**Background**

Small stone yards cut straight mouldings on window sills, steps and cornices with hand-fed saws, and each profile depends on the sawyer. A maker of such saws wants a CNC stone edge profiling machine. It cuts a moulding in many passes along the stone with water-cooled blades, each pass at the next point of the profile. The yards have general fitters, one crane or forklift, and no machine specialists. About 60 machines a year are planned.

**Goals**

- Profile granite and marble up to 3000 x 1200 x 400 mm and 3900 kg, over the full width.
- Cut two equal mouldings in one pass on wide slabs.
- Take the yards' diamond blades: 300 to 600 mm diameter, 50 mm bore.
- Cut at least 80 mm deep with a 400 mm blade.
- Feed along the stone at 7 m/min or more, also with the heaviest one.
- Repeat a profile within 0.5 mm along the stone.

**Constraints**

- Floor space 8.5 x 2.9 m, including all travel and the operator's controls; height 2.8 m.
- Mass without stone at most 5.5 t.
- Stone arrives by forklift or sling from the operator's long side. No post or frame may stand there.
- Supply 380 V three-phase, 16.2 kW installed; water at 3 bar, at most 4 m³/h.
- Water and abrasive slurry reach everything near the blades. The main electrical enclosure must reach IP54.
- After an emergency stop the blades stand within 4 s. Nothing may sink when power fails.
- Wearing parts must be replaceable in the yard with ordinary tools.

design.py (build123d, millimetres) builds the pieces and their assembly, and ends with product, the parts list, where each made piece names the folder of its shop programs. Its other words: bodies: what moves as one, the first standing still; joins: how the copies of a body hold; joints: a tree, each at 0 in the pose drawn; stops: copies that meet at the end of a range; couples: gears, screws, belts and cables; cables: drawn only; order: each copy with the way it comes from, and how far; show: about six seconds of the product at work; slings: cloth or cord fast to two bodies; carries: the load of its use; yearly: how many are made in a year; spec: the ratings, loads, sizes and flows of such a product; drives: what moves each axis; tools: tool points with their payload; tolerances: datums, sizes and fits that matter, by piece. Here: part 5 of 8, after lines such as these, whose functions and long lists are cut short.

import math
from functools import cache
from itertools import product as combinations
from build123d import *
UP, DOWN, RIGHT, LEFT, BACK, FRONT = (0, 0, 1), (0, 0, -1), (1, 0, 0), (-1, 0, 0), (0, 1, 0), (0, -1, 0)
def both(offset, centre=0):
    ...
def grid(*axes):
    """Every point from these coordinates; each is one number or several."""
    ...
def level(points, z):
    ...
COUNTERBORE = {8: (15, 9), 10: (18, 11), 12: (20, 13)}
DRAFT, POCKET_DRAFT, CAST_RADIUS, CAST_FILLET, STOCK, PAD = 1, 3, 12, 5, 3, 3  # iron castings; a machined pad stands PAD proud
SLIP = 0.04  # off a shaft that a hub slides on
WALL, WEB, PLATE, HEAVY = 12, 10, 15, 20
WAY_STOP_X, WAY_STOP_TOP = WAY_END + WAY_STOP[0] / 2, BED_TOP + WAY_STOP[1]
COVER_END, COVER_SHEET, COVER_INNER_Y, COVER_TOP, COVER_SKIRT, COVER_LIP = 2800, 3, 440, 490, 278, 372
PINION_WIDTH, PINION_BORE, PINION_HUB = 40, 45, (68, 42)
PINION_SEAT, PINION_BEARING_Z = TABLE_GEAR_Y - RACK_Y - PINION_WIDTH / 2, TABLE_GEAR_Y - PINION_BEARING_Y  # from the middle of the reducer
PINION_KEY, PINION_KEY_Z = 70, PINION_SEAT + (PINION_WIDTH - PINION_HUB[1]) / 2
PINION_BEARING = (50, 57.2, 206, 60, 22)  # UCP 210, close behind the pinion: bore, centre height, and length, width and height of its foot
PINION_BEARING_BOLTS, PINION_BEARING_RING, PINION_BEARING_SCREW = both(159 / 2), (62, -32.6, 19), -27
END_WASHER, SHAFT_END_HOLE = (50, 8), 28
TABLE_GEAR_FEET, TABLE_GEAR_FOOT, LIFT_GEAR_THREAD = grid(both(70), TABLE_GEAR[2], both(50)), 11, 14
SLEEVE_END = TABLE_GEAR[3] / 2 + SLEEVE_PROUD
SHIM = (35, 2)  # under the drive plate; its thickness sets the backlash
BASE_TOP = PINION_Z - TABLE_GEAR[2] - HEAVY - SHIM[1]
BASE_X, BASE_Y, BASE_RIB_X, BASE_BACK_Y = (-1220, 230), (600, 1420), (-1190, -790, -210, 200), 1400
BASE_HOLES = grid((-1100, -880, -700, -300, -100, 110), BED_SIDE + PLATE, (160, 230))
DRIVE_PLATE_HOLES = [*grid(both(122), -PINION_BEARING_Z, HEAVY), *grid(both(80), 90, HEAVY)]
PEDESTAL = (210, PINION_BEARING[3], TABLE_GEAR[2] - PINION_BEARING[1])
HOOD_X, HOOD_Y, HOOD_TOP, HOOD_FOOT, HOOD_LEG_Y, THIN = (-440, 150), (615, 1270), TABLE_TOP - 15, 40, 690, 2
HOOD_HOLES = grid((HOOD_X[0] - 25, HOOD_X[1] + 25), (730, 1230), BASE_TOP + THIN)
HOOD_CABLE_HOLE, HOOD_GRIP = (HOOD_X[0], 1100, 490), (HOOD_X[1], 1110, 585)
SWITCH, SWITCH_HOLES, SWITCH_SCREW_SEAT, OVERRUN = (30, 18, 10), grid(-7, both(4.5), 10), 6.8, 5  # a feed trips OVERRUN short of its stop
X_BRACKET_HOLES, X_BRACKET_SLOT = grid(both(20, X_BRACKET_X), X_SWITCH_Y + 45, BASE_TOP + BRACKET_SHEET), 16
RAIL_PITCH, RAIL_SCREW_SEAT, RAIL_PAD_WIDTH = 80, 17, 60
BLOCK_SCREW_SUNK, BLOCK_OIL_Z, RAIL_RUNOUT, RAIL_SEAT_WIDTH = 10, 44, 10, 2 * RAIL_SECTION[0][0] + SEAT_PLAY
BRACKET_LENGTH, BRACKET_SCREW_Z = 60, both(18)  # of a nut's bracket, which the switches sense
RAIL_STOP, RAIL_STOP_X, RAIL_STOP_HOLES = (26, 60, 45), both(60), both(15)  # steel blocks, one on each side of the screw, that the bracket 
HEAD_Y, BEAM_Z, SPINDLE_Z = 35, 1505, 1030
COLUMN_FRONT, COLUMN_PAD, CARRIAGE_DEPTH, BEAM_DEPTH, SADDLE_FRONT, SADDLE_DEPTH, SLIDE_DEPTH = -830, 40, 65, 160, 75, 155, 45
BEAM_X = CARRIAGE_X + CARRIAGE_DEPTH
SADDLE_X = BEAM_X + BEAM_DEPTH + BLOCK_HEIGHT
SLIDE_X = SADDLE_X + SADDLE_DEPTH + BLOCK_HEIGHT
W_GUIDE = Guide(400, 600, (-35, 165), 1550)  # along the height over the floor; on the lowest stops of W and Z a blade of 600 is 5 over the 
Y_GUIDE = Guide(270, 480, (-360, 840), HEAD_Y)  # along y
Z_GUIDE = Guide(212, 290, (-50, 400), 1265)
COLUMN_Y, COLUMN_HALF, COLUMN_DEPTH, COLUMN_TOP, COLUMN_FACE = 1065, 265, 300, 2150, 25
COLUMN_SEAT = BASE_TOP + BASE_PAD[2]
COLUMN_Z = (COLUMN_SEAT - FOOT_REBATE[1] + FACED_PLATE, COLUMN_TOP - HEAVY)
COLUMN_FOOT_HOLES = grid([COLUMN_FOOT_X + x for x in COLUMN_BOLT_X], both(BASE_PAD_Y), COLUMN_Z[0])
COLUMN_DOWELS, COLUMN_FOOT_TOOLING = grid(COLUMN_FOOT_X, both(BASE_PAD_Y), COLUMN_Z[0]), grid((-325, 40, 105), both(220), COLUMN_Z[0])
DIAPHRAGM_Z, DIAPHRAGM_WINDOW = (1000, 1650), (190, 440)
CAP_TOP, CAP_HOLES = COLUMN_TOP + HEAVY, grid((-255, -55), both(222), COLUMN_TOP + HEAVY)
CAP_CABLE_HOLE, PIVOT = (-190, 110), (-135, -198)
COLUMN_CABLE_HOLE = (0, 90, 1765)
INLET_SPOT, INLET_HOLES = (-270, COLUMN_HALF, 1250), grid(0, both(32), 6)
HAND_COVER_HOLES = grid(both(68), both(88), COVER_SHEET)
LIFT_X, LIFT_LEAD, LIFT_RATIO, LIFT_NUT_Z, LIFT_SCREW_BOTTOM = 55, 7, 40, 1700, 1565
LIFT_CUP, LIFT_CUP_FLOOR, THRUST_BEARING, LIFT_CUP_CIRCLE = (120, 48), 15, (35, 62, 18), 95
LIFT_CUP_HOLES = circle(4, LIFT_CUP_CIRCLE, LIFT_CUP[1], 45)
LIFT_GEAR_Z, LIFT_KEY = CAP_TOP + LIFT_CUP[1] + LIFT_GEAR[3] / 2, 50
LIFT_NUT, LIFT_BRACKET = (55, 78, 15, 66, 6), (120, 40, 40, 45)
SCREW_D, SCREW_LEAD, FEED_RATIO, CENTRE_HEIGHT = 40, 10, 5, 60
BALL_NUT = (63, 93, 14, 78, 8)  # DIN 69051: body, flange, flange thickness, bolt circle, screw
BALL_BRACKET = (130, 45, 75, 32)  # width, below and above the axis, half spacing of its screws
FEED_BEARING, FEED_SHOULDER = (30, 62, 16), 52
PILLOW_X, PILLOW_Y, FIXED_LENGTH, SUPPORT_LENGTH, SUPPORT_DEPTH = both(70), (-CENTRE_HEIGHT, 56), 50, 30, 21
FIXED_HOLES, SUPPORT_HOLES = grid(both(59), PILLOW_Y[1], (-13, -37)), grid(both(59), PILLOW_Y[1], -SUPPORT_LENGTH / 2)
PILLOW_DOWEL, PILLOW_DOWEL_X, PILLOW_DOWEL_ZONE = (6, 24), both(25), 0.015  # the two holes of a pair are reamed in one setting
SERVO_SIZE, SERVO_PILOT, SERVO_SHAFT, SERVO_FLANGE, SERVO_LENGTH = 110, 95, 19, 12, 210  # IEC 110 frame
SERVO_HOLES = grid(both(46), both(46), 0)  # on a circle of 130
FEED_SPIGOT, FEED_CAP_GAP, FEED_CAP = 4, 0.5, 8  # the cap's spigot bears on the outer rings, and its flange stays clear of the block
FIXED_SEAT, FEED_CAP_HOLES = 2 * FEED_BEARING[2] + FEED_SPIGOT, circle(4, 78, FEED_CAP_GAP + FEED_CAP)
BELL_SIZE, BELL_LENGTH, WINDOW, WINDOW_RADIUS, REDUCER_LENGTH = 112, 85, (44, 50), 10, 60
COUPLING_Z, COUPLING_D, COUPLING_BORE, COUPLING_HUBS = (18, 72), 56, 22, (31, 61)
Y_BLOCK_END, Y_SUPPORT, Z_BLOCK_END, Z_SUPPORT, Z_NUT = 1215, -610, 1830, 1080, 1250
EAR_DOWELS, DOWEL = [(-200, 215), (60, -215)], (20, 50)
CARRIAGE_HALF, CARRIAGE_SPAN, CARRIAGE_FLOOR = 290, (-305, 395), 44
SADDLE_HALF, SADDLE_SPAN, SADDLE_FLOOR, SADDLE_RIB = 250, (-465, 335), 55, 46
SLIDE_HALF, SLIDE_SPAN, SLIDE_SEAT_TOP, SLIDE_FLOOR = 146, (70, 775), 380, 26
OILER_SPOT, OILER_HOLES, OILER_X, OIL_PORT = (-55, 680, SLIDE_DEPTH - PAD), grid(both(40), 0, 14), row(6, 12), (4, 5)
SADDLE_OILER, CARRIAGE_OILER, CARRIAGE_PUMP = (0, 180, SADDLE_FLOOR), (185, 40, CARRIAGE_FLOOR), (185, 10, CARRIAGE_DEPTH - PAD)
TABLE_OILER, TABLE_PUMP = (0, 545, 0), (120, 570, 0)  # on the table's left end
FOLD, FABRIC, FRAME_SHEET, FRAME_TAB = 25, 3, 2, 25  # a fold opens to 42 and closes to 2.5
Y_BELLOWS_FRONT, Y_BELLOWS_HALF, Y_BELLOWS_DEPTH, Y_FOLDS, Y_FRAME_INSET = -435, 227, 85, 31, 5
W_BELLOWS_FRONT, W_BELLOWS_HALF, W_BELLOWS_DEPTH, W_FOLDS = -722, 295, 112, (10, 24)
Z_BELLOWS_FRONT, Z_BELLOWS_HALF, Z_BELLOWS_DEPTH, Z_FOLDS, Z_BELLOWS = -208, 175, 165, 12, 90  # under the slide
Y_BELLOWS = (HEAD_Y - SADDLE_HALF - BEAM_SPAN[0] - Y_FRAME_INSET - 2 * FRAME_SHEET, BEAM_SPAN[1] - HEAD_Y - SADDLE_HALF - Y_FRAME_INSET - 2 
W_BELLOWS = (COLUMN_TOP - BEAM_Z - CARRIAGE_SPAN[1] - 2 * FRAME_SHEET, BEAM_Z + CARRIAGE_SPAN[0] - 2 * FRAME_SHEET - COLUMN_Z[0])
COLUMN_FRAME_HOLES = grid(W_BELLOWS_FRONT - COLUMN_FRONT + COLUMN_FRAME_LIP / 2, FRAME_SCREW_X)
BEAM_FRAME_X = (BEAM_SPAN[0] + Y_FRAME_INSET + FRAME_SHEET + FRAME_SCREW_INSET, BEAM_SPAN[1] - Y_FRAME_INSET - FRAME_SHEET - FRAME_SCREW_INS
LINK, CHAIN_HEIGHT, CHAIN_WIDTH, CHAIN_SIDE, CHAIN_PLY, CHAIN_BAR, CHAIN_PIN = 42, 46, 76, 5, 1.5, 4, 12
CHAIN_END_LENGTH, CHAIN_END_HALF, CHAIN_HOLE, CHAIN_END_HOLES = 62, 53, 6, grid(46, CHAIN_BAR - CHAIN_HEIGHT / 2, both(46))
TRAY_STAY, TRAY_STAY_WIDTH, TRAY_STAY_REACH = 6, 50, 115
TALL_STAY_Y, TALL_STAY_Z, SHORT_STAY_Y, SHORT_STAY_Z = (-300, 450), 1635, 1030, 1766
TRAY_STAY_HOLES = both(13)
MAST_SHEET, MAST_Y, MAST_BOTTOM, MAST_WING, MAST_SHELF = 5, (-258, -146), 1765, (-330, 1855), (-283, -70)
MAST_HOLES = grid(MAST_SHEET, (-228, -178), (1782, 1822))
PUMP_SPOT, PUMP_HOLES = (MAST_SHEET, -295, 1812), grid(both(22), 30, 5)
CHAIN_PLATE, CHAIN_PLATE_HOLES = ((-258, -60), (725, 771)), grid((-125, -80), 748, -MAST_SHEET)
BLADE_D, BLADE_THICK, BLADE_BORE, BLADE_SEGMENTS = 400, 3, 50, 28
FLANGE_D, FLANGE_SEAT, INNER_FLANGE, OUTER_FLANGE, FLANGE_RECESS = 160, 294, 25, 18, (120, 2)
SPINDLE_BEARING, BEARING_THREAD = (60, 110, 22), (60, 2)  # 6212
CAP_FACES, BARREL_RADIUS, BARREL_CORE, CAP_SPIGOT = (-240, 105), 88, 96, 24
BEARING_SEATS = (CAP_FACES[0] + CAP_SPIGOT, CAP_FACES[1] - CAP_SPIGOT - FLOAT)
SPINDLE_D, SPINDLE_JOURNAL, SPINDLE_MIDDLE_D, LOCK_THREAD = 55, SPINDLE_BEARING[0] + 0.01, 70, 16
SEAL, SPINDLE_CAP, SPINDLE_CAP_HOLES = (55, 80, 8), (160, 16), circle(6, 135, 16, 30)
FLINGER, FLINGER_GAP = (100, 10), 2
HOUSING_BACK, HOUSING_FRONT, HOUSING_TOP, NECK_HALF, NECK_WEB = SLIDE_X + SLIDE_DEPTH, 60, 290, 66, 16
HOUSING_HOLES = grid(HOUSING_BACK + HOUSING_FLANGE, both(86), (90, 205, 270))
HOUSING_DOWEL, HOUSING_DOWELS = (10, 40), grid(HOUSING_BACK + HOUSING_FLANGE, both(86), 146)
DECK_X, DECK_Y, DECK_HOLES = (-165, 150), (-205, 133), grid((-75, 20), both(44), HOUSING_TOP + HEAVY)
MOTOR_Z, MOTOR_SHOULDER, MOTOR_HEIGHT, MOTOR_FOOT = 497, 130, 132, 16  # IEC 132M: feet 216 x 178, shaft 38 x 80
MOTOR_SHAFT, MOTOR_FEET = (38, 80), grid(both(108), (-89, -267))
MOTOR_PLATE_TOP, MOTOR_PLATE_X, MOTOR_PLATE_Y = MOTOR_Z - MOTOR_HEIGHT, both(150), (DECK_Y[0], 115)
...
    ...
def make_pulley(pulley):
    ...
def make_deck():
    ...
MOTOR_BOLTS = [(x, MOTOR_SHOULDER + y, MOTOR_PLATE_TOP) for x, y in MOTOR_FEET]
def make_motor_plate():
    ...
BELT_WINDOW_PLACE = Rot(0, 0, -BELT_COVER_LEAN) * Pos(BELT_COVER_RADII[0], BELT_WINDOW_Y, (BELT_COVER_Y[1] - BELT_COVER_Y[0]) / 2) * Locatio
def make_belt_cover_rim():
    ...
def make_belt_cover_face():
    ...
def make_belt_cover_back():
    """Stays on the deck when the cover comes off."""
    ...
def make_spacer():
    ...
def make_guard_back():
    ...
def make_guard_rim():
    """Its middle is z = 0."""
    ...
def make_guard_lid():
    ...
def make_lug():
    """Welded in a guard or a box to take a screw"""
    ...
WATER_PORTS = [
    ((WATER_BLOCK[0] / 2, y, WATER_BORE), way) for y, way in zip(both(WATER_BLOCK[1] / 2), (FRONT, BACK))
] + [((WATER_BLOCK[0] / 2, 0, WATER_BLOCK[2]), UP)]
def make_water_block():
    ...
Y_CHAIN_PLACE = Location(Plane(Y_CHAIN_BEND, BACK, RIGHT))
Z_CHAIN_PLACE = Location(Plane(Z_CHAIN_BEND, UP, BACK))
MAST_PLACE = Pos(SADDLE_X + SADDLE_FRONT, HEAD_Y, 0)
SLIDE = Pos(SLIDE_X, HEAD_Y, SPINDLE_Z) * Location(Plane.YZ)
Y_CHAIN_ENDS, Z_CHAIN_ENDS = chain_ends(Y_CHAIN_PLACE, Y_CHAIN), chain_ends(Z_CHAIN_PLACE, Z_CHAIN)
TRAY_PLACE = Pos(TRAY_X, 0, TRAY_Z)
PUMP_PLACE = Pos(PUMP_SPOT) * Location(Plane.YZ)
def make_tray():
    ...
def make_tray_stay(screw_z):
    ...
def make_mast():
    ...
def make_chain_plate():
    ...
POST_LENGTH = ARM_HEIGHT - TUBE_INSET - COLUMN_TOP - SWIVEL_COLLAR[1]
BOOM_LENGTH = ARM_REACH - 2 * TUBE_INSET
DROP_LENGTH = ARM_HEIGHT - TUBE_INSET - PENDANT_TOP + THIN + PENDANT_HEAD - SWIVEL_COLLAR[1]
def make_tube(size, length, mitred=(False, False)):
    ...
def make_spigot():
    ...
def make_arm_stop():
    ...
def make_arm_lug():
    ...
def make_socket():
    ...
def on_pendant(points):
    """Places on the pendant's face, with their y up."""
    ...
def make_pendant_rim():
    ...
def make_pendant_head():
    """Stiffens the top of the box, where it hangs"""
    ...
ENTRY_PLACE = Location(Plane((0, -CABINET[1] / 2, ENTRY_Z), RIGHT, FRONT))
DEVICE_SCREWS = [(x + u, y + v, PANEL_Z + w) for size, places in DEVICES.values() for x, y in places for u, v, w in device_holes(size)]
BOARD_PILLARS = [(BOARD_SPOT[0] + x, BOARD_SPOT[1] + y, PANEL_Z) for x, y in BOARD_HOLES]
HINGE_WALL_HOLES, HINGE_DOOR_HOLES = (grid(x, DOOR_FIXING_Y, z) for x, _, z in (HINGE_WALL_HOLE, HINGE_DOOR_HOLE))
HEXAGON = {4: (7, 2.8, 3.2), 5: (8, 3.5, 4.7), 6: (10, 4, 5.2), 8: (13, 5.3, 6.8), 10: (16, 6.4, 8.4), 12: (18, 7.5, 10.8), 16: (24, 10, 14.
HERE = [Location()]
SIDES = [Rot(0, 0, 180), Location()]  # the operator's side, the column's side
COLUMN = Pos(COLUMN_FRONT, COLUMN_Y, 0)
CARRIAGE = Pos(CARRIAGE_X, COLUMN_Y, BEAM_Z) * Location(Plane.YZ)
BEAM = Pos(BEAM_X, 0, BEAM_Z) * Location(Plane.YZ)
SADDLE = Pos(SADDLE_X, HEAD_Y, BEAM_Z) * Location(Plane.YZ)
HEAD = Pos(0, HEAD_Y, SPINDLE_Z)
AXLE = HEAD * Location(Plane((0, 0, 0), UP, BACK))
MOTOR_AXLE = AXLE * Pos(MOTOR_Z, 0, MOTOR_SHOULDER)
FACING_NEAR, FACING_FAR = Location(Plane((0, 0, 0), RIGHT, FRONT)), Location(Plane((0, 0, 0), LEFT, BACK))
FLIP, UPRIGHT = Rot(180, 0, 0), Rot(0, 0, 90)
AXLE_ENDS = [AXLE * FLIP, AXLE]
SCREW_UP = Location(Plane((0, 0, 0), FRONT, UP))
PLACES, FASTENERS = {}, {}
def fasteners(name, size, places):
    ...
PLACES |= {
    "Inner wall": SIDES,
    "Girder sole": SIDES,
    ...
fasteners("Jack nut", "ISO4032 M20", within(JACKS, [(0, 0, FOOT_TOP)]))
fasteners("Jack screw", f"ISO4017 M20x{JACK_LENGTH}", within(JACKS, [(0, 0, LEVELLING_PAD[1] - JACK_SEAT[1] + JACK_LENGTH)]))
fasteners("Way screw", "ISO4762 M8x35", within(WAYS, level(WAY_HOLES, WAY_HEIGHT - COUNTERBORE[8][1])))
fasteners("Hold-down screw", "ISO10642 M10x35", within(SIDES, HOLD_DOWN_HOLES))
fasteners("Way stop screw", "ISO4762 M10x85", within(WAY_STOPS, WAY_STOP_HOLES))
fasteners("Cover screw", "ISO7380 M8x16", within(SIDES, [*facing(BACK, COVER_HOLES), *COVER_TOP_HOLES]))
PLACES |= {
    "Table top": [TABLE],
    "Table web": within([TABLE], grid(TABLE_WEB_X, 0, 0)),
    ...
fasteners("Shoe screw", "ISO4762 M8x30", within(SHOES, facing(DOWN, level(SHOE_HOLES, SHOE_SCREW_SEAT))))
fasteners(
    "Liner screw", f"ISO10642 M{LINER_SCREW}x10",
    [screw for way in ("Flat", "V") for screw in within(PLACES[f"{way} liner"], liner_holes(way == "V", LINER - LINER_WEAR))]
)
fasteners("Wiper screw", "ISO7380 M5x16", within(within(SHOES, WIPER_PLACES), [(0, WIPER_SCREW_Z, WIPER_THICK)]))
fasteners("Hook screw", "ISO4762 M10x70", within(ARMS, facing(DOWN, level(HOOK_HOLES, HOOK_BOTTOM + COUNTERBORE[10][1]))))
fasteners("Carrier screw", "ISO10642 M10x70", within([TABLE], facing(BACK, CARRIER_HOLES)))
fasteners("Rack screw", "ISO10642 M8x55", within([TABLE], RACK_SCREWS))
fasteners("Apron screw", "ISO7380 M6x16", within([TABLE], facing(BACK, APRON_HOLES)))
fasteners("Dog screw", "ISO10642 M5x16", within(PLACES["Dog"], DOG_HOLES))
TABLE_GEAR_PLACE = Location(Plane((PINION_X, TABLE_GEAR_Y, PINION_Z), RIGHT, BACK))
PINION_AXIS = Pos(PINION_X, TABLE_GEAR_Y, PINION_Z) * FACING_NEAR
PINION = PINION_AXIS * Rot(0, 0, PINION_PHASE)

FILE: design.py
PLACES |= {
    "Base top": HERE,
    "Base rib": within(HERE, grid(BASE_RIB_X, 0, 0)),
    "Base flange": HERE,
    "Base back": HERE,
    "Base sole": HERE,
    "Base pad": within([COLUMN], level(COLUMN_DOWELS, BASE_TOP)),
    "Drive plate": [Pos(DRIVE_PLATE_SPOT)],
    **{name: [TABLE_GEAR_PLACE] for name in ("Table reducer", "Table motor", "Table motor cowl", "Table rotor")},
    "Table worm wheel": [PINION],
    "Pinion shaft": [PINION],
    "Pinion": [PINION * Pos(0, 0, PINION_SEAT)],
    "Reducer key": [PINION],
    "Pinion key": [PINION * Pos(0, 0, PINION_KEY_Z)],
    "Pinion bearing": [PINION_AXIS * Pos(0, 0, PINION_BEARING_Z)],
    "Pinion bearing ring": [PINION * Pos(0, 0, PINION_BEARING_Z)],
    "Pedestal": [Pos(DRIVE_PLATE_SPOT) * Pos(0, -PINION_BEARING_Z, HEAVY)],
    "End washer": [PINION * Pos(0, 0, -SLEEVE_END) * FLIP],
    "Pinion guard": HERE,
    "Shim": within([Pos(DRIVE_PLATE_SPOT)], level(DRIVE_PLATE_HOLES, -SHIM[1])),
    "Hood": HERE,
    "Hood back": HERE,
    "Switch bracket": HERE,
}
fasteners("Base bolt", "ISO4762 M12x30", facing(BACK, BASE_HOLES))
fasteners("Reducer foot screw", "ISO10642 M12x45", within(PLACES["Drive plate"], facing(DOWN, DRIVE_PLATE_SCREWS)))
fasteners("Reducer foot nut", "ISO4032 M12", within(PLACES["Drive plate"], level(DRIVE_PLATE_SCREWS, HEAVY + TABLE_GEAR_FOOT)))
fasteners("Drive plate bolt", "ISO4017 M12x40", within(PLACES["Drive plate"], DRIVE_PLATE_HOLES))
fasteners("End screw", "ISO10642 M10x30", within(PLACES["End washer"], [(0, 0, END_WASHER[1])]))
fasteners("Pinion screw", "ISO4026 M8x12", within(PLACES["Pinion"], facing(LEFT, [((SLIP - PINION_BORE) / 2 - 12, 0, -PINION_HUB[1] / 2)])))
fasteners("Bearing ring screw", "ISO4026 M8x8", within(PLACES["Pinion bearing ring"], facing(LEFT, [(-PINION_BEARING[0] / 2 - 8, 0, PINION_BEARING_SCREW)])))
fasteners("Pedestal bolt", "ISO4017 M16x120", within(PLACES["Pedestal"], grid(PINION_BEARING_BOLTS, 0, PEDESTAL[2] + PINION_BEARING[4])))
fasteners("Hood screw", "ISO7380 M6x16", within(HERE, [*HOOD_HOLES, *X_BRACKET_HOLES]))

# Column and beam lift
LIFT = COLUMN * Pos(LIFT_X, 0, CAP_TOP)
LIFT_GEAR_PLACE = COLUMN * Pos(LIFT_X, 0, LIFT_GEAR_Z) * FLIP
LIFT_NUT_PLACE = COLUMN * Pos(LIFT_X, 0, LIFT_NUT_Z) * SCREW_UP
PLACES |= {
    **{name: [COLUMN] for name in ("Column foot", "Column face", "Front column side", "Rear column side", "Column back", "Column head", "Column cap")},
    "Diaphragm": within([COLUMN], grid(0, 0, DIAPHRAGM_Z)),
    "Rail pad": within([COLUMN], grid(0, W_GUIDE.lines, 0)),
    "Hand cover": within([COLUMN], HAND_HOLE_PLACE),
    "Arm stop": within([COLUMN], ARM_STOPS),
    "Lift cup": [LIFT],
    "Lift seal": [LIFT],
    **{name: [LIFT_GEAR_PLACE] for name in ("Lift reducer", "Lift motor", "Lift motor cowl", "Lift rotor", "Lift worm wheel", "Lift key")},
    "Lift screw": [LIFT],
    "Thrust bearing housing washer": [LIFT * Pos(0, 0, LIFT_CUP_FLOOR)],
    "Thrust bearing shaft washer": [LIFT * Pos(0, 0, LIFT_CUP_FLOOR)],
    "Lift lock nut": [LIFT * Pos(0, 0, LIFT_CUP_FLOOR + THRUST_BEARING[2])],
    "Lift nut": [LIFT_NUT_PLACE],
    "Safety nut": [LIFT_NUT_PLACE],
    "Lift nut bracket": [LIFT_NUT_PLACE],
    "Water inlet": within([COLUMN], INLET_PLACE),
    "Carriage": [CARRIAGE],
    "Beam": [BEAM],
    "Saddle": [SADDLE],
    "Slide": [SLIDE],
}
fasteners("Column bolt", "ISO4017 M16x50", within([COLUMN], COLUMN_FOOT_HOLES))
fasteners("Column dowel", f"ISO2338 {DOWEL[0]}x{DOWEL[1]}", within([COLUMN], level(COLUMN_DOWELS, COLUMN_SEAT - DOWEL[1] / 2)))
fasteners("Hand cover screw", "ISO7380 M6x12", within(PLACES["Hand cover"], HAND_COVER_HOLES))
fasteners("Arm stop screw", "ISO4762 M10x45", within(PLACES["Arm stop"], [(0, 0, ARM_STOP[1])]))
fasteners("Cap bolt", "ISO4762 M12x40", within([COLUMN], CAP_HOLES))
fasteners("Lift cup screw", "ISO10642 M8x80", within([LIFT], facing(DOWN, level(LIFT_CUP_HOLES, -HEAVY))))
fasteners("Lift nut screw", "ISO4762 M6x30", within([LIFT_NUT_PLACE], facing(DOWN, level(nut_holes(LIFT_NUT), -BRACKET_LENGTH / 2 - LIFT_NUT[2]))))
fasteners("Inlet screw", "ISO4762 M6x16", within(PLACES["Water inlet"], INLET_HOLES))
fasteners("Beam bolt", "ISO4017 M16x55", within([BEAM], BEAM_EAR_HOLES))
fasteners("Beam dowel", f"ISO2338 {DOWEL[0]}x{DOWEL[1]}", within([CARRIAGE], level(EAR_DOWELS, CARRIAGE_DEPTH - DOWEL[1] / 2)))

# Linear guides: the line of each rail, then the piece that its blocks carry with its depth, their places on it, and its screws
GUIDES = {
    "W": (
        W_GUIDE, [COLUMN * Pos(COLUMN_PAD, y, 0) * Location(Plane.YZ) * UPRIGHT for y in W_GUIDE.lines], CARRIAGE, CARRIAGE_DEPTH, CARRIAGE_BLOCKS,
        CARRIAGE_NUT_SCREWS
    ),
    "Y": (Y_GUIDE, [BEAM * Pos(0, y, BEAM_DEPTH) for y in Y_GUIDE.lines], SADDLE, SADDLE_FRONT, SADDLE_BLOCKS, SADDLE_NUT_SCREWS),
    "Z": (Z_GUIDE, [SADDLE * Pos(x, -BEAM_Z, SADDLE_DEPTH) * UPRIGHT for x in Z_GUIDE.lines], SLIDE, SLIDE_DEPTH, SLIDE_BLOCKS, SLIDE_NUT_SCREWS),
}
for axis, (guide, lines, carried, depth, centres, nut_screws) in GUIDES.items():
    PLACES[f"{axis} rail"] = within(lines, [(guide.middle, 0, 0)])
    PLACES[f"{axis} block"] = within(lines, grid(guide.blocks, 0, 0))
    fasteners(f"{axis} rail screw", "ISO4762 M8x30", within(PLACES[f"{axis} rail"], grid(guide.holes, 0, RAIL_SCREW_SEAT)))
    fasteners(f"{axis} block screw", f"ISO4762 M8x{depth}", within([carried], block_screws(centres, depth - BLOCK_SCREW_SUNK)))
    fasteners(f"{axis} bracket screw", f"ISO4762 M10x{depth + 5}", within([carried], level(nut_screws, depth - COUNTERBORE[10][1])))

# Feed drives: of each pair, the first half of the copies is the saddle's, the second the slide's
FEEDS = [Location(Plane((SADDLE_X - BALL_BRACKET[2], Y_BLOCK_END, BEAM_Z), UP, BACK)), Pos(SLIDE_X - BALL_BRACKET[2], HEAD_Y, Z_BLOCK_END) * SCREW_UP]
FEED_LENGTHS = (Y_BLOCK_END - Y_SUPPORT, Z_BLOCK_END - Z_SUPPORT)
FEED_SHAFTS = within(FEEDS, [Rot(0, 0, 180)])
FEED_NUTS = [feed * Pos(0, 0, z) for feed, z in zip(FEEDS, (HEAD_Y - Y_BLOCK_END, Z_NUT - Z_BLOCK_END))]
SUPPORTS = [feed * Pos(0, 0, -length) for feed, length in zip(FEEDS, FEED_LENGTHS)]
SERVOS = [feed * Location((0, 0, BELL_LENGTH + REDUCER_LENGTH), (0, 0, turn)) for feed, turn in zip(FEEDS, (0, -90))]
for k, axis in enumerate("YZ"):
    PLACES |= {
        f"{axis} ball screw": [FEED_SHAFTS[k]],
        f"{axis} ball nut": [FEED_NUTS[k]],
        f"{axis} reducer": [FEEDS[k] * Pos(0, 0, BELL_LENGTH)],
        f"{axis} reducer output": [FEED_SHAFTS[k] * Pos(0, 0, BELL_LENGTH)],
        f"{axis} reducer input": [SERVOS[k] * Pos(0, 0, -REDUCER_LENGTH)],
        f"{axis} servo": [SERVOS[k]],
        f"{axis} servo rotor": [SERVOS[k]],
    }
PLACES |= {
    "Y servo cap": within(SERVOS[:1], facing(LEFT, [(-SERVO_SIZE / 2, 0, 115)])),
    "Nut bracket": FEED_NUTS,
    "Fixed block": FEEDS,
    "Support block": SUPPORTS,
    **{f"Fixed bearing {ring_name} ring": within(FEEDS, grid(0, 0, (-FIXED_SEAT, FEED_BEARING[2] - FIXED_SEAT))) for ring_name in ("inner", "outer")},
    **{f"Support bearing {ring_name} ring": within(SUPPORTS, [(0, 0, 2 - SUPPORT_DEPTH)]) for ring_name in ("inner", "outer")},
    "Feed lock nut": within(FEEDS, [(0, 0, -FEED_SPIGOT)]),
    "Feed cap": FEEDS,
    "Bell": FEEDS,
    "Coupling": FEED_SHAFTS,
    "Coupling key": within(FEED_SHAFTS, grid(0, 0, COUPLING_HUBS)),
    "Rail stop": [
        stop for nut, height, (guide, *_) in zip((LIFT_NUT_PLACE, *FEED_NUTS), (LIFT_X, CENTRE_HEIGHT, CENTRE_HEIGHT), GUIDES.values())
        for stop in within([nut], facing(BACK, grid(RAIL_STOP_X, -height, guide.stops(0))))
    ],
}
fasteners("Rail stop screw", "ISO4762 M12x50", within(PLACES["Rail stop"], level(RAIL_STOP_SCREWS, RAIL_STOP[2] - COUNTERBORE[12][1])))
fasteners("Ball nut screw", "ISO4762 M8x30", within(FEED_NUTS, facing(DOWN, level(nut_holes(BALL_NUT), -BRACKET_LENGTH / 2 - BALL_NUT[2]))))
fasteners("Feed cap screw", "ISO4762 M6x20", within(FEEDS, FEED_CAP_HOLES))
fasteners("Bell screw", "ISO4762 M8x150", within(FEEDS, facing(DOWN, level(SERVO_HOLES, -FIXED_LENGTH))))
fasteners("Servo screw", "ISO4762 M8x25", within(SERVOS, level(SERVO_HOLES, SERVO_FLANGE)))
fasteners("Coupling screw", "ISO4026 M6x16", within(FEED_SHAFTS, facing(LEFT, grid(-COUPLING_BORE / 2 - 16, 0, COUPLING_HUBS))))
fasteners(
    "Pillow screw", "ISO4762 M10x130",
    [p for feed, support in zip(FEEDS, SUPPORTS) for p in (*within([feed], facing(BACK, FIXED_HOLES)), *within([support], facing(BACK, SUPPORT_HOLES)))]
)
fasteners(
    "Pillow dowel", f"ISO2338 {PILLOW_DOWEL[0]}x{PILLOW_DOWEL[1]}",
    [
        dowel * Pos(0, 0, -PILLOW_DOWEL[1] / 2) for pair in zip(FEEDS, SUPPORTS) for place, length in zip(pair, (FIXED_LENGTH, SUPPORT_LENGTH))
        for dowel in within([place], facing(BACK, pillow_dowels(length)))
    ]
)

# Limit switches: four of the table, then two each of the lift, the saddle and the slide
PLACES["Limit switch"] = [*X_SWITCH_PLACES, *within([COLUMN], W_SWITCH_PLACES), *within([BEAM], Y_SWITCH_PLACES), *within([SADDLE], Z_SWITCH_PLACES)]
fasteners("Switch screw", "ISO4762 M3x12", within(PLACES["Limit switch"], level(SWITCH_HOLES, SWITCH_SCREW_SEAT)))

# Spindle and belt drive
BARREL_ENDS = [end * Pos(0, 0, abs(y)) for end, y in zip(AXLE_ENDS, CAP_FACES)]
SPINDLE_SEATS = [end * Pos(0, 0, abs(y)) for end, y in zip(AXLE_ENDS, BEARING_SEATS)]
BLADES = within(AXLE_ENDS, [(0, 0, FLANGE_SEAT + INNER_FLANGE)])
PULLEYS = [AXLE * Pos(0, 0, PULLEY_Y), AXLE * Pos(MOTOR_Z, 0, PULLEY_Y)]
STUD_PLACES = within([HEAD], level(STUDS, 0))
PLACES |= {
    "Spindle housing": [HEAD],
    "Spindle": [AXLE],
    **{
        f"Spindle bearing {ring_name} ring": within(SPINDLE_SEATS, grid(0, 0, (-2 * SPINDLE_BEARING[2], -SPINDLE_BEARING[2])))
        for ring_name in ("inner", "outer")
    },
    "Spindle lock nut": SPINDLE_SEATS,
    "Spindle cap": BARREL_ENDS,
    "Spindle seal": within(BARREL_ENDS, [(0, 0, SPINDLE_CAP[1] - SEAL[2])]),
    "Flinger": within(BARREL_ENDS, [(0, 0, SPINDLE_CAP[1] + FLINGER_GAP)]),
    "Flange key": within([AXLE], [(0, 0, z) for _, _, z in SPINDLE_KEYS[:2]]),
    "Inner flange": within(AXLE_ENDS, [(0, 0, FLANGE_SEAT)]),
    "Blade": BLADES,
    "Outer flange": within(BLADES, [Pos(0, 0, BLADE_THICK + OUTER_FLANGE) * FLIP]),
    "Left-hand blade nut": within(BLADES[:1], [(0, 0, BLADE_THICK + OUTER_FLANGE)]),
    "Right-hand blade nut": within(BLADES[1:], [(0, 0, BLADE_THICK + OUTER_FLANGE)]),
    "Spindle pulley": PULLEYS[:1],
    "Motor pulley": PULLEYS[1:],
    "Spindle pulley key": [PULLEYS[0] * Pos(0, 0, PULLEY_KEY[1])],
    "Motor pulley key": [PULLEYS[1] * Pos(0, 0, PULLEY_KEY[1])],
    "Deck": [HEAD],
    "Motor plate": [HEAD],
    "Saw motor": [HEAD * Pos(0, MOTOR_SHOULDER, MOTOR_Z) * FACING_FAR],
    "Saw rotor": [MOTOR_AXLE],
    "Belt": [HEAD * Pos(0, PULLEY_Y, 0) * FACING_FAR],
    "Belt cover back": [HEAD * Pos(0, DECK_Y[1], 0) * FACING_FAR],
    "Belt cover rim": [HEAD * Pos(0, BELT_COVER_Y[0], 0) * FACING_FAR],
    "Belt cover face": [HEAD * Pos(0, BELT_COVER_Y[1], 0) * FACING_FAR],
}
PLACES["Window plug"] = [
    *within(FEEDS, [Pos(BELL_SIZE / 2, 0, sum(COUPLING_HUBS) / 2) * Location(Plane.YZ)]), *within(PLACES["Belt cover rim"], [BELT_WINDOW_PLACE])
]
fasteners(
    "Housing dowel", f"ISO2338 {HOUSING_DOWEL[0]}x{HOUSING_DOWEL[1]}",
    within([SLIDE], [(y, z, SLIDE_DEPTH - HOUSING_DOWEL[1] / 2) for _, y, z in HOUSING_DOWELS])
)
fasteners("Housing bolt", "ISO4762 M12x50", within([HEAD], facing(RIGHT, HOUSING_HOLES)))
fasteners("Spindle cap screw", "ISO4762 M8x30", within(BARREL_ENDS, SPINDLE_CAP_HOLES))
fasteners("Flinger screw", "ISO4026 M5x20", within(PLACES["Flinger"], facing(RIGHT, [((SPINDLE_D - SLIP) / 2 + 20, 0, FLINGER[1] / 2)])))
fasteners(
    "Pulley screw", "ISO4026 M8x16",
    [pulley * facing(LEFT, [(-bore / 2 - 16, 0, -PULLEY_HUB / 2)])[0] for pulley, bore in zip(PULLEYS, (SPINDLE_D - SLIP, MOTOR_SHAFT[0]))]
)
fasteners("Deck bolt", "ISO4762 M12x40", within([HEAD], DECK_HOLES))
fasteners("Tension stud", f"ROD M16x{STUD_LENGTH}", within(STUD_PLACES, [(0, 0, HOUSING_TOP + STUD_LENGTH + 2)]))
fasteners("Tension nut", "ISO4032 M16", [stud * Pos(0, 0, z) for z in (MOTOR_PLATE_TOP - PLATE - HEXAGON[16][2], MOTOR_PLATE_TOP) for stud in STUD_PLACES])
fasteners("Motor bolt", "ISO4017 M10x45", within([HEAD], facing(DOWN, level(MOTOR_BOLTS, MOTOR_PLATE_TOP - PLATE))))
fasteners("Motor nut", "ISO7040 M10", within([HEAD], level(MOTOR_BOLTS, MOTOR_PLATE_TOP + MOTOR_FOOT)))

# Guards, water and oil
GUARDS = [HEAD * Pos(0, y, 0) * turn for y, turn in zip(both(GUARD_Y), (FACING_NEAR, FACING_FAR))]
GUARD_MIDDLES = within([HEAD], grid(0, both(GUARD_Y + GUARD_MIDDLE), 0))
WATER_BLOCKS = within(GUARD_MIDDLES, [(GUARD_CORNERS[0][0], 0, WATER_BLOCK_Z)])
VALVES = within(WATER_BLOCKS, [WATER_PORTS[2][0]])
LEFT_END = PLACES["Pump end"][0] * END_FACE
PLACES |= {
    "Near guard post": within([HEAD], facing(FRONT, [(x, DECK_Y[0], z) for x, z in GUARD_POSTS])),
    "Far guard post": within([HEAD], facing(BACK, [(x, BELT_COVER_Y[0], z) for x, z in GUARD_POSTS])),
    "Guard back": GUARDS,
    "Guard rim": within(GUARD_MIDDLES, [FACING_NEAR]),
    "Guard lid": within(GUARDS, [(0, 0, GUARD_DEPTH)]),
    "Water block": WATER_BLOCKS,
    "Front nozzle": within(WATER_BLOCKS, [WATER_PORTS[0][0]]),
    "Rear nozzle": within(WATER_BLOCKS, [WATER_PORTS[1][0]]),
    "Valve": VALVES,
    "Valve lever": VALVES,
    "Hose tee": [VALVES[0] * Pos(0, 0, VALVE_TOP)],
    "Hose elbow": [VALVES[1] * Location((0, 0, VALVE_TOP), (0, 0, 180))],
    "Oiler": [LEFT_END * Pos(TABLE_OILER), CARRIAGE * CARRIAGE_OILER_PLACE, SADDLE * SADDLE_OILER_PLACE, SLIDE * Pos(OILER_SPOT)],
    "Oil pump": [LEFT_END * Pos(TABLE_PUMP), CARRIAGE * Pos(CARRIAGE_PUMP), MAST_PLACE * PUMP_PLACE],
}
fasteners("Near guard screw", "ISO4762 M10x20", within(GUARDS[:1], level(GUARD_POSTS, GUARD_BACK)))
fasteners("Far guard screw", "ISO4762 M10x45", within(GUARDS[1:], level(GUARD_POSTS, GUARD_BACK)))
fasteners("Lid screw", "ISO4762 M6x16", within(PLACES["Guard lid"], level(GUARD_LUGS, GUARD_LID)))
fasteners("Water block screw", "ISO4762 M6x40", within(WATER_BLOCKS, facing(RIGHT, WATER_BLOCK_HOLES)))
fasteners("Oiler screw", "ISO4762 M5x22", within(PLACES["Oiler"], OILER_HOLES))
fasteners("Pump screw", "ISO4762 M5x14", within(PLACES["Oil pump"], PUMP_HOLES))

# Bellows, drag chains and tray
BELLOWS = {
    "Near beam": Location(Plane((Y_BELLOWS_FRONT, HEAD_Y - SADDLE_HALF, BEAM_Z), DOWN, FRONT)),
    "Far beam": Location(Plane((Y_BELLOWS_FRONT, HEAD_Y + SADDLE_HALF, BEAM_Z), UP, BACK)),
    "Upper column": Location(Plane((W_BELLOWS_FRONT, COLUMN_Y, BEAM_Z + CARRIAGE_SPAN[1]), FRONT, UP)),
    "Lower column": Location(Plane((W_BELLOWS_FRONT, COLUMN_Y, BEAM_Z + CARRIAGE_SPAN[0]), BACK, DOWN)),
    "Slide": Location(Plane((Z_BELLOWS_FRONT, HEAD_Y, SPINDLE_Z + SLIDE_SPAN[0]), BACK, DOWN)),
}
for name, place in BELLOWS.items():
    PLACES[f"{name} bellows"] = PLACES[f"{name} strap frame"] = [place]
for name, length in zip(BELLOWS, (*Y_BELLOWS, *W_BELLOWS, Z_BELLOWS)):
    PLACES[f"{name} end frame"] = [BELLOWS[name] * Pos(0, 0, FRAME_SHEET + length)]
PLACES |= {
    "Tray": [TRAY_PLACE],
    "Tall tray stay": within(HERE, grid(BEAM_X + PAD - TRAY_STAY, TALL_STAY_Y, 0)),
    "Short tray stay": [Pos(BEAM_X - PAD, SHORT_STAY_Y, 0)],
    "Mast": [MAST_PLACE],
    "Chain plate": [SLIDE],
    "Y chain": [Y_CHAIN_PLACE],
    "Y chain end": Y_CHAIN_ENDS,
    "Z chain": [Z_CHAIN_PLACE],
    "Z chain end": Z_CHAIN_ENDS,
}
fasteners(
    "Strap screw", "ISO7380 M5x10",
    [
        *within([SADDLE], level(SADDLE_FRAME_HOLES, SADDLE_FRONT + FRAME_SHEET)),
        *within([CARRIAGE], level(CARRIAGE_FRAME_HOLES, CARRIAGE_DEPTH - PAD + FRAME_SHEET))
    ]
)
fasteners(
    "Slide frame screw", "ISO7380 M5x10",
    [*within([SADDLE], level(Z_FRAME_HOLES, SADDLE_FRONT + FRAME_SHEET)), *within([SLIDE], level(SLIDE_FRAME_HOLES, SLIDE_DEPTH + FRAME_SHEET))]
)
fasteners("End frame screw", "ISO7380 M8x16", within([BEAM], grid(BEAM_FRAME_X, Y_GUIDE.lines, BEAM_DEPTH + FRAME_SHEET)))
fasteners(
    "Column frame screw", "ISO7380 M5x10",
    within([COLUMN], [*facing(DOWN, level(COLUMN_FRAME_HOLES, COLUMN_TOP - FRAME_SHEET)), *level(COLUMN_FRAME_HOLES, COLUMN_Z[0] + FRAME_SHEET)])
)
fasteners(
    "Tray screw", "ISO4762 M8x20",
    [
        *within(PLACES["Tall tray stay"], facing(LEFT, grid(0, TRAY_STAY_HOLES, TALL_STAY_Z))),
        *within(PLACES["Short tray stay"], facing(RIGHT, grid(TRAY_STAY, TRAY_STAY_HOLES, SHORT_STAY_Z)))
    ]
)
fasteners("Mast screw", "ISO10642 M5x16", within([MAST_PLACE], facing(RIGHT, MAST_HOLES)))
fasteners("Chain plate screw", "ISO7380 M6x16", within([SLIDE], facing(DOWN, CHAIN_PLATE_HOLES)))
fasteners("Chain screw", "ISO7380 M5x16", within([*Y_CHAIN_ENDS, *Z_CHAIN_ENDS], facing(BACK, CHAIN_END_HOLES)))
fasteners(
    "Chain nut", "ISO7040 M5", [screw * Pos(0, 0, -CHAIN_BAR - (COVER_SHEET if k < 2 else MAST_SHEET)) * FLIP for k, screw in enumerate(PLACES["Chain screw"])]
)

# Pendant
POST = COLUMN * Pos(*PIVOT, 0)
ARM = POST * Rot(0, 0, ARM_ANGLE)
PENDANT_PLACE = ARM * Pos(ARM_REACH, 0, PENDANT_TOP)
SOCKETS = [POST * Pos(0, 0, COLUMN_TOP), PENDANT_PLACE * Pos(0, 0, -THIN - PENDANT_HEAD)]
SPIGOTS = [socket * Rot(0, 0, -sum(sweep) / 2) for socket, sweep in zip(SOCKETS, (ARM_RANGE, PENDANT_RANGE))]
ELBOWS = within([ARM], [Pos(0, 0, ARM_HEIGHT), Location((ARM_REACH, 0, ARM_HEIGHT), (0, 0, 180))])
CNC_PLACE, METER_PLACE, SELECTOR_PLACE, STOP_PLACE, *BUTTON_PLACES = within(
    [PENDANT_PLACE], on_pendant([(0, CNC_Z), METER_SPOT, SELECTOR_SPOT, STOP_SPOT, *BUTTON_SPOTS])
)
HANDLES = within(within([PENDANT_PLACE], SIDES), [(PENDANT[0] / 2, 0, HANDLE_Z)])
PLACES |= {
    "Socket": SOCKETS,
    "Spigot": SPIGOTS,
    "Swivel washer": within(SOCKETS, [(0, 0, -SWIVEL_LENGTH - SWIVEL_WASHER)]),
    "Swivel nut": within(SOCKETS, [Pos(0, 0, -SWIVEL_LENGTH - SWIVEL_WASHER) * FLIP]),
    "Arm post": [ARM * Pos(0, 0, COLUMN_TOP + SWIVEL_COLLAR[1])],
    "Arm lug": [SPIGOTS[0] * Pos(0, 0, ARM_LUG_Z - COLUMN_TOP)],
    "Swivel pin": [SPIGOTS[1] * Pos(SWIVEL_PIN_RADIUS, 0, 1 - SWIVEL_SLOT[1])],
    "Arm boom": within([ARM], facing(RIGHT, [(TUBE_INSET, 0, ARM_HEIGHT)])),
    "Arm drop": [SOCKETS[1] * Pos(0, 0, SWIVEL_COLLAR[1])],
    "Elbow sleeve": within(ELBOWS, [(0, 0, -ELBOW_OFFSET - ELBOW_SLEEVE), Location(Plane((ELBOW_OFFSET + ELBOW_SLEEVE, 0, 0), DOWN, LEFT))]),
    "Elbow middle": within(ELBOWS, [Location((0, 0, -ELBOW_OFFSET), (0, 2 * MITRE, 0))]),
    **{name: [PENDANT_PLACE] for name in ("Pendant rim", "Pendant head", "Pendant face", "Pendant back")},
    "Handle": HANDLES,
    **{name: [CNC_PLACE] for name in ("CNC", "CNC display", "CNC screen", "CNC keys")},
    "Ammeter": [METER_PLACE],
    "Selector": [SELECTOR_PLACE],
    "Push button": BUTTON_PLACES,
}
fasteners("Post socket screw", "ISO4762 M6x30", within(SOCKETS[:1], level(SWIVEL_HOLES, HEAVY)))
fasteners("Pendant socket screw", "ISO7380 M6x20", within(SOCKETS[1:], level(SWIVEL_HOLES, THIN + PENDANT_HEAD)))
fasteners("Handle bolt", "ISO4017 M8x12", within(HANDLES, facing(LEFT, grid(-THIN, 0, both(HANDLE_SPAN / 2)))))
fasteners("Bezel screw", "ISO7380 M4x12", [*within([CNC_PLACE], CNC_HOLES), *within([METER_PLACE], METER_HOLES)])
fasteners(
    "Bezel nut", "ISO4032 M4", [*within([CNC_PLACE], facing(DOWN, level(CNC_HOLES, -THIN))), *within([METER_PLACE], facing(DOWN, level(METER_HOLES, -THIN)))]
)
fasteners("Pendant back screw", "ISO7380 M6x10", within([PENDANT_PLACE], facing(FRONT, [(x, y - THIN, z) for x, y, z in PENDANT_LUGS])))

# Cabinet
CABINET_PLACE = COLUMN * Location(Plane((-COLUMN_DEPTH, 0, CABINET_Z), FRONT, LEFT))
DOOR = CABINET_PLACE * Location((0, 0, DOOR_SEAT + THIN), (0, 180, 0))
DOOR_STOP_PLACE, KNOB_PLACE, *FILTERS = (DOOR * Location((x, y, 0), (0, 180, 0)) for x, y in (DOOR_STOP_SPOT, (-MAIN_SPOT[0], MAIN_SPOT[1]), *FILTER_SPOTS))
HINGES, WALL_HINGE_HOLES = within([CABINET_PLACE], grid(0, DOOR_FIXING_Y, 0)), within([CABINET_PLACE], facing(RIGHT, HINGE_WALL_HOLES))
PLACES |= {
    "Cabinet": [CABINET_PLACE],
    "Cabinet panel": [CABINET_PLACE],
    "Cabinet door": [DOOR],
    "Door gasket": [DOOR * Pos(0, 0, THIN)],
    "Door hinge leaf": HINGES,
    "Cabinet hinge leaf": HINGES,
    "Door pillar": within([CABINET_PLACE], DOOR_LUGS),
    "Filter": FILTERS,
    "Filter mat": FILTERS,
    "Knob seal": [KNOB_PLACE],
    "Stop disc": [STOP_PLACE, DOOR_STOP_PLACE],
    "Stop button": within([STOP_PLACE, DOOR_STOP_PLACE], [(0, 0, 1)]),
    "Button nut": within([SELECTOR_PLACE, *BUTTON_PLACES, STOP_PLACE, DOOR_STOP_PLACE], [Pos(0, 0, -THIN) * FLIP]),
    **{name: within([CABINET_PLACE], level(places, PANEL_Z)) for name, (_, places) in DEVICES.items()},
    "Main switch knob": [CABINET_PLACE * Pos(MAIN_SPOT)],
    "Earth bar": [CABINET_PLACE * Pos(EARTH_BAR_SPOT)],
    "Board pillar": within([CABINET_PLACE], BOARD_PILLARS),
    "Relay board": [CABINET_PLACE * Pos(*BOARD_SPOT, PANEL_Z + BOARD_PILLAR[1])],
    "Cable entry": [CABINET_PLACE * ENTRY_PLACE],
    "Grommet": [CABINET_PLACE * Pos(*CABINET_PORT, THIN)],
    "Cable bush": [*facing(LEFT, [HOOD_CABLE_HOLE]), *within([COLUMN], [*facing(RIGHT, [COLUMN_CABLE_HOLE]), (*CAP_CABLE_HOLE, CAP_TOP)])],
    "Fan": [DOOR * Pos(*FAN_SPOT, THIN)],
    "Spacer": [*within(GUARDS[1:], level(GUARD_POSTS, -SPACER)), *within([CABINET_PLACE], level(CABINET_HOLES, THIN))],
    "Lug": [
        *within(GUARDS, level(GUARD_LUGS, GUARD_DEPTH)), *within([PENDANT_PLACE], facing(FRONT, PENDANT_LUGS)),
        *within([CABINET_PLACE], DOOR_LUGS), *within(WALL_HINGE_HOLES, [(0, 0, -THIN)]),
        *within(WATER_BLOCKS, facing(RIGHT, [(-COVER_SHEET, y, z) for _, y, z in WATER_BLOCK_HOLES])),
    ],
}
fasteners("Cabinet screw", "ISO4762 M10x45", within([CABINET_PLACE], CABINET_HOLES))
fasteners("Device screw", "ISO4762 M5x8", within([CABINET_PLACE], DEVICE_SCREWS))
fasteners("Board screw", "ISO4762 M3x6", within(PLACES["Relay board"], level(BOARD_HOLES, BOARD[2])))
fasteners("Entry screw", "ISO7380 M4x16", within(PLACES["Cable entry"], ENTRY_HOLES))
fasteners("Entry nut", "ISO4032 M4", within(PLACES["Cable entry"], facing(DOWN, level(ENTRY_HOLES, -THIN))))
fasteners("Earth bar screw", "ISO4762 M6x25", within([CABINET_PLACE], EARTH_SCREWS))
fasteners("Panel earth screw", "ISO4762 M5x8", within([CABINET_PLACE], [PANEL_EARTH]))
fasteners("Door earth stud", "ISO7380 M6x16", within([DOOR], facing(DOWN, level([DOOR_EARTH], 0))))
fasteners("Door earth nut", "ISO4032 M6", within([DOOR], grid(*DOOR_EARTH, (THIN, THIN + HEXAGON[6][2]))))
fasteners("Filter screw", "ISO7380 M4x25", within(FILTERS, level(FAN_HOLES, FILTER_THICK)))
fasteners("Filter nut", "ISO4032 M4", within(FILTERS[1:], facing(DOWN, level(FAN_HOLES, -THIN))))
fasteners("Hinge screw", "ISO7380 M6x16", within([*within([CABINET_PLACE], HINGE_DOOR_HOLES), *WALL_HINGE_HOLES], [(0, 0, HINGE_LEAF)]))
fasteners("Hinge nut", "ISO4032 M6", within([CABINET_PLACE], facing(DOWN, level(HINGE_DOOR_HOLES, DOOR_SEAT))))
fasteners("Door screw", "ISO7380 M6x12", within([CABINET_PLACE], level(DOOR_LUGS, DOOR_SEAT + THIN)))

NEAR_POST, FAR_POST, COVER_POST = GUARD_Y + DECK_Y[0], BELT_COVER_Y[1] - BELT_COVER_Y[0], COVER_TOP - COVER_SHEET - WAY_STOP_TOP


if __name__ == "__main__":
    assembly = Compound(children=[
        *[at * make_inner_wall() for at in PLACES["Inner wall"]],  # Inner wall
        *[at * make_girder_sole() for at in PLACES["Girder sole"]],  # Girder sole
        *[at * make_girder_web() for at in PLACES["Girder web"]],  # Girder web
        *[at * make_bed_rib() for at in PLACES["Bed rib"]],  # Bed rib
        PLACES["Front bed wall"][0] * make_bed_wall(),  # Front bed wall-1
        PLACES["Rear bed wall"][0] * make_bed_wall(for_base=True),  # Rear bed wall-1
        *[at * make_bed_end() for at in PLACES["Bed end"]],  # Bed end
        *[at * make_girder_top("left") for at in PLACES["Left girder top"]],  # Left girder top
        *[at * make_girder_top("middle") for at in PLACES["Middle girder top"]],  # Middle girder top
        *[at * make_girder_top("right") for at in PLACES["Right girder top"]],  # Right girder top
        *[at * make_foot() for at in PLACES["Foot"]],  # Foot
        *[at * make_gusset() for at in PLACES["Gusset"]],  # Gusset
        *[at * make_levelling_pad() for at in PLACES["Levelling pad"]],  # Levelling pad
        *[at * make_way(vee=False) for at in PLACES["Flat way"]],  # Flat way
        *[at * make_way(vee=True) for at in PLACES["V way"]],  # V way
        *[at * make_hold_down_rail() for at in PLACES["Hold-down rail"]],  # Hold-down rail
        *[at * make_way_stop() for at in PLACES["Way stop"]],  # Way stop
        *[at * make_post(COVER_POST, 8) for at in PLACES["Cover post"]],  # Cover post
        *[at * make_way_cover(-1) for at in PLACES["Left way cover"]],  # Left way cover
        *[at * make_way_cover(1) for at in PLACES["Right way cover"]],  # Right way cover
        PLACES["Table top"][0] * make_table_top(),  # Table top-1
        *[at * make_table_web() for at in PLACES["Table web"]],  # Table web
        *[at * make_table_leg() for at in PLACES["Table leg"]],  # Table leg
        PLACES["Front table side"][0] * make_table_side(),  # Front table side-1
        PLACES["Rear table side"][0] * make_table_side(for_rack=True),  # Rear table side-1
        PLACES["Table end"][0] * make_table_end(),  # Table end-1
        PLACES["Pump end"][0] * make_table_end(for_pump=True),  # Pump end-1
        *[at * make_table_arm() for at in PLACES["Table arm"]],  # Table arm
        *[at * make_shoe(vee=False) for at in PLACES["Flat shoe"]],  # Flat shoe
        *[at * make_shoe(vee=True) for at in PLACES["V shoe"]],  # V shoe
        *[at * make_liner(vee=False) for at in PLACES["Flat liner"]],  # Flat liner
        *[at * make_liner(vee=True) for at in PLACES["V liner"]],  # V liner
        *[at * make_hook() for at in PLACES["Hook"]],  # Hook
        PLACES["Rack carrier"][0] * make_rack_carrier(),  # Rack carrier-1
        PLACES["Rack"][0] * make_rack(),  # Rack-1
        PLACES["Rack apron"][0] * make_rack_apron(),  # Rack apron-1
        *[at * make_dog() for at in PLACES["Dog"]],  # Dog
        *[at * make_dog(movable=False) for at in PLACES["End cam"]],  # End cam
        PLACES["Base top"][0] * make_base_top(),  # Base top-1
        *[at * make_base_rib() for at in PLACES["Base rib"]],  # Base rib
        PLACES["Base flange"][0] * make_base_flange(),  # Base flange-1
        PLACES["Base back"][0] * make_base_back(),  # Base back-1
        PLACES["Base sole"][0] * make_base_sole(),  # Base sole-1
        *[at * make_base_pad() for at in PLACES["Base pad"]],  # Base pad
        PLACES["Drive plate"][0] * make_drive_plate(),  # Drive plate-1
        PLACES["Pedestal"][0] * make_pedestal(),  # Pedestal-1
        PLACES["Pinion guard"][0] * make_pinion_guard(),  # Pinion guard-1
        PLACES["Pinion shaft"][0] * make_pinion_shaft(),  # Pinion shaft-1
        PLACES["Pinion"][0] * make_pinion(),  # Pinion-1
        PLACES["End washer"][0] * make_end_washer(),  # End washer-1
        PLACES["Hood"][0] * make_hood(),  # Hood-1
        PLACES["Hood back"][0] * make_hood_back(),  # Hood back-1
        PLACES["Switch bracket"][0] * make_switch_bracket(),  # Switch bracket-1
        PLACES["Column foot"][0] * make_column_foot(),  # Column foot-1
        PLACES["Column face"][0] * make_column_face(),  # Column face-1
        PLACES["Front column side"][0] * make_column_side(),  # Front column side-1
        PLACES["Rear column side"][0] * make_column_side(for_inlet=True),  # Rear column side-1
        PLACES["Column back"][0] * make_column_back(),  # Column back-1
        PLACES["Hand cover"][0] * make_hand_cover(),  # Hand cover-1
        PLACES["Column head"][0] * make_column_head(),  # Column head-1
        *[at * make_diaphragm() for at in PLACES["Diaphragm"]],  # Diaphragm
        *[at * make_rail_pad() for at in PLACES["Rail pad"]],  # Rail pad
        PLACES["Column cap"][0] * make_column_cap(),  # Column cap-1
        PLACES["Lift cup"][0] * make_lift_cup(),  # Lift cup-1
        PLACES["Lift nut bracket"][0] * make_nut_bracket(LIFT_NUT, LIFT_BRACKET),  # Lift nut bracket-1
        PLACES["Carriage"][0] * make_carriage(),  # Carriage-1
        PLACES["Beam"][0] * make_beam(),  # Beam-1
        PLACES["Saddle"][0] * make_saddle(),  # Saddle-1
        PLACES["Slide"][0] * make_slide(),  # Slide-1
        *[at * make_rail_stop() for at in PLACES["Rail stop"]],  # Rail stop
        *[at * make_nut_bracket(BALL_NUT, BALL_BRACKET) for at in PLACES["Nut bracket"]],  # Nut bracket
        *[at * make_fixed_block() for at in PLACES["Fixed block"]],  # Fixed block
        *[at * make_support_block() for at in PLACES["Support block"]],  # Support block
        *[at * make_feed_cap() for at in PLACES["Feed cap"]],  # Feed cap
        *[at * make_bell() for at in PLACES["Bell"]],  # Bell

        PLACES["Spindle housing"][0] * make_spindle_housing(),  # Spindle housing-1
        PLACES["Spindle"][0] * make_spindle(),  # Spindle-1
        *[at * make_spindle_cap() for at in PLACES["Spindle cap"]],  # Spindle cap
        *[at * make_flinger() for at in PLACES["Flinger"]],  # Flinger
        *[at * make_flange(INNER_FLANGE, keyed=True) for at in PLACES["Inner flange"]],  # Inner flange
        *[at * make_flange(OUTER_FLANGE, keyed=False) for at in PLACES["Outer flange"]],  # Outer flange
        PLACES["Left-hand blade nut"][0] * make_blade_nut(),  # Left-hand blade nut-1
        PLACES["Right-hand blade nut"][0] * make_blade_nut(),  # Right-hand blade nut-1
        PLACES["Spindle pulley"][0] * make_pulley(SPINDLE_PULLEY),  # Spindle pulley-1
        PLACES["Motor pulley"][0] * make_pulley(MOTOR_PULLEY),  # Motor pulley-1
        PLACES["Deck"][0] * make_deck(),  # Deck-1
        PLACES["Motor plate"][0] * make_motor_plate(),  # Motor plate-1
        PLACES["Belt cover back"][0] * make_belt_cover_back(),  # Belt cover back-1
        PLACES["Belt cover rim"][0] * make_belt_cover_rim(),  # Belt cover rim-1
        PLACES["Belt cover face"][0] * make_belt_cover_face(),  # Belt cover face-1
        *[at * make_post(NEAR_POST, 10) for at in PLACES["Near guard post"]],  # Near guard post
        *[at * make_post(FAR_POST, 10) for at in PLACES["Far guard post"]],  # Far guard post
        *[at * make_spacer() for at in PLACES["Spacer"]],  # Spacer
        *[at * make_guard_back() for at in PLACES["Guard back"]],  # Guard back
        *[at * make_guard_rim() for at in PLACES["Guard rim"]],  # Guard rim
        *[at * make_guard_lid() for at in PLACES["Guard lid"]],  # Guard lid
        *[at * make_lug() for at in PLACES["Lug"]],  # Lug
        *[at * make_water_block() for at in PLACES["Water block"]],  # Water block
        PLACES["Tray"][0] * make_tray(),  # Tray-1
        *[at * make_tray_stay(TALL_STAY_Z) for at in PLACES["Tall tray stay"]],  # Tall tray stay
        PLACES["Short tray stay"][0] * make_tray_stay(SHORT_STAY_Z),  # Short tray stay-1
        PLACES["Mast"][0] * make_mast(),  # Mast-1
        PLACES["Chain plate"][0] * make_chain_plate(),  # Chain plate-1
        *[at * make_socket() for at in PLACES["Socket"]],  # Socket
        *[at * make_spigot() for at in PLACES["Spigot"]],  # Spigot
        PLACES["Arm post"][0] * make_tube(TUBE, POST_LENGTH),  # Arm post-1
        PLACES["Arm lug"][0] * make_arm_lug(),  # Arm lug-1
        *[at * make_arm_stop() for at in PLACES["Arm stop"]],  # Arm stop
        PLACES["Arm boom"][0] * make_tube(TUBE, BOOM_LENGTH),  # Arm boom-1
        PLACES["Arm drop"][0] * make_tube(TUBE, DROP_LENGTH),  # Arm drop-1
        *[at * make_tube(ELBOW_TUBE, ELBOW_SLEEVE, (False, True)) for at in PLACES["Elbow sleeve"]],  # Elbow sleeve
        *[at * make_tube(ELBOW_TUBE, ELBOW_MIDDLE, (True, True)) for at in PLACES["Elbow middle"]],  # Elbow middle
        PLACES["Pendant rim"][0] * make_pendant_rim(),  # Pendant rim-1
        PLACES["Pendant head"][0] * make_pendant_head(),  # Pendant head-1
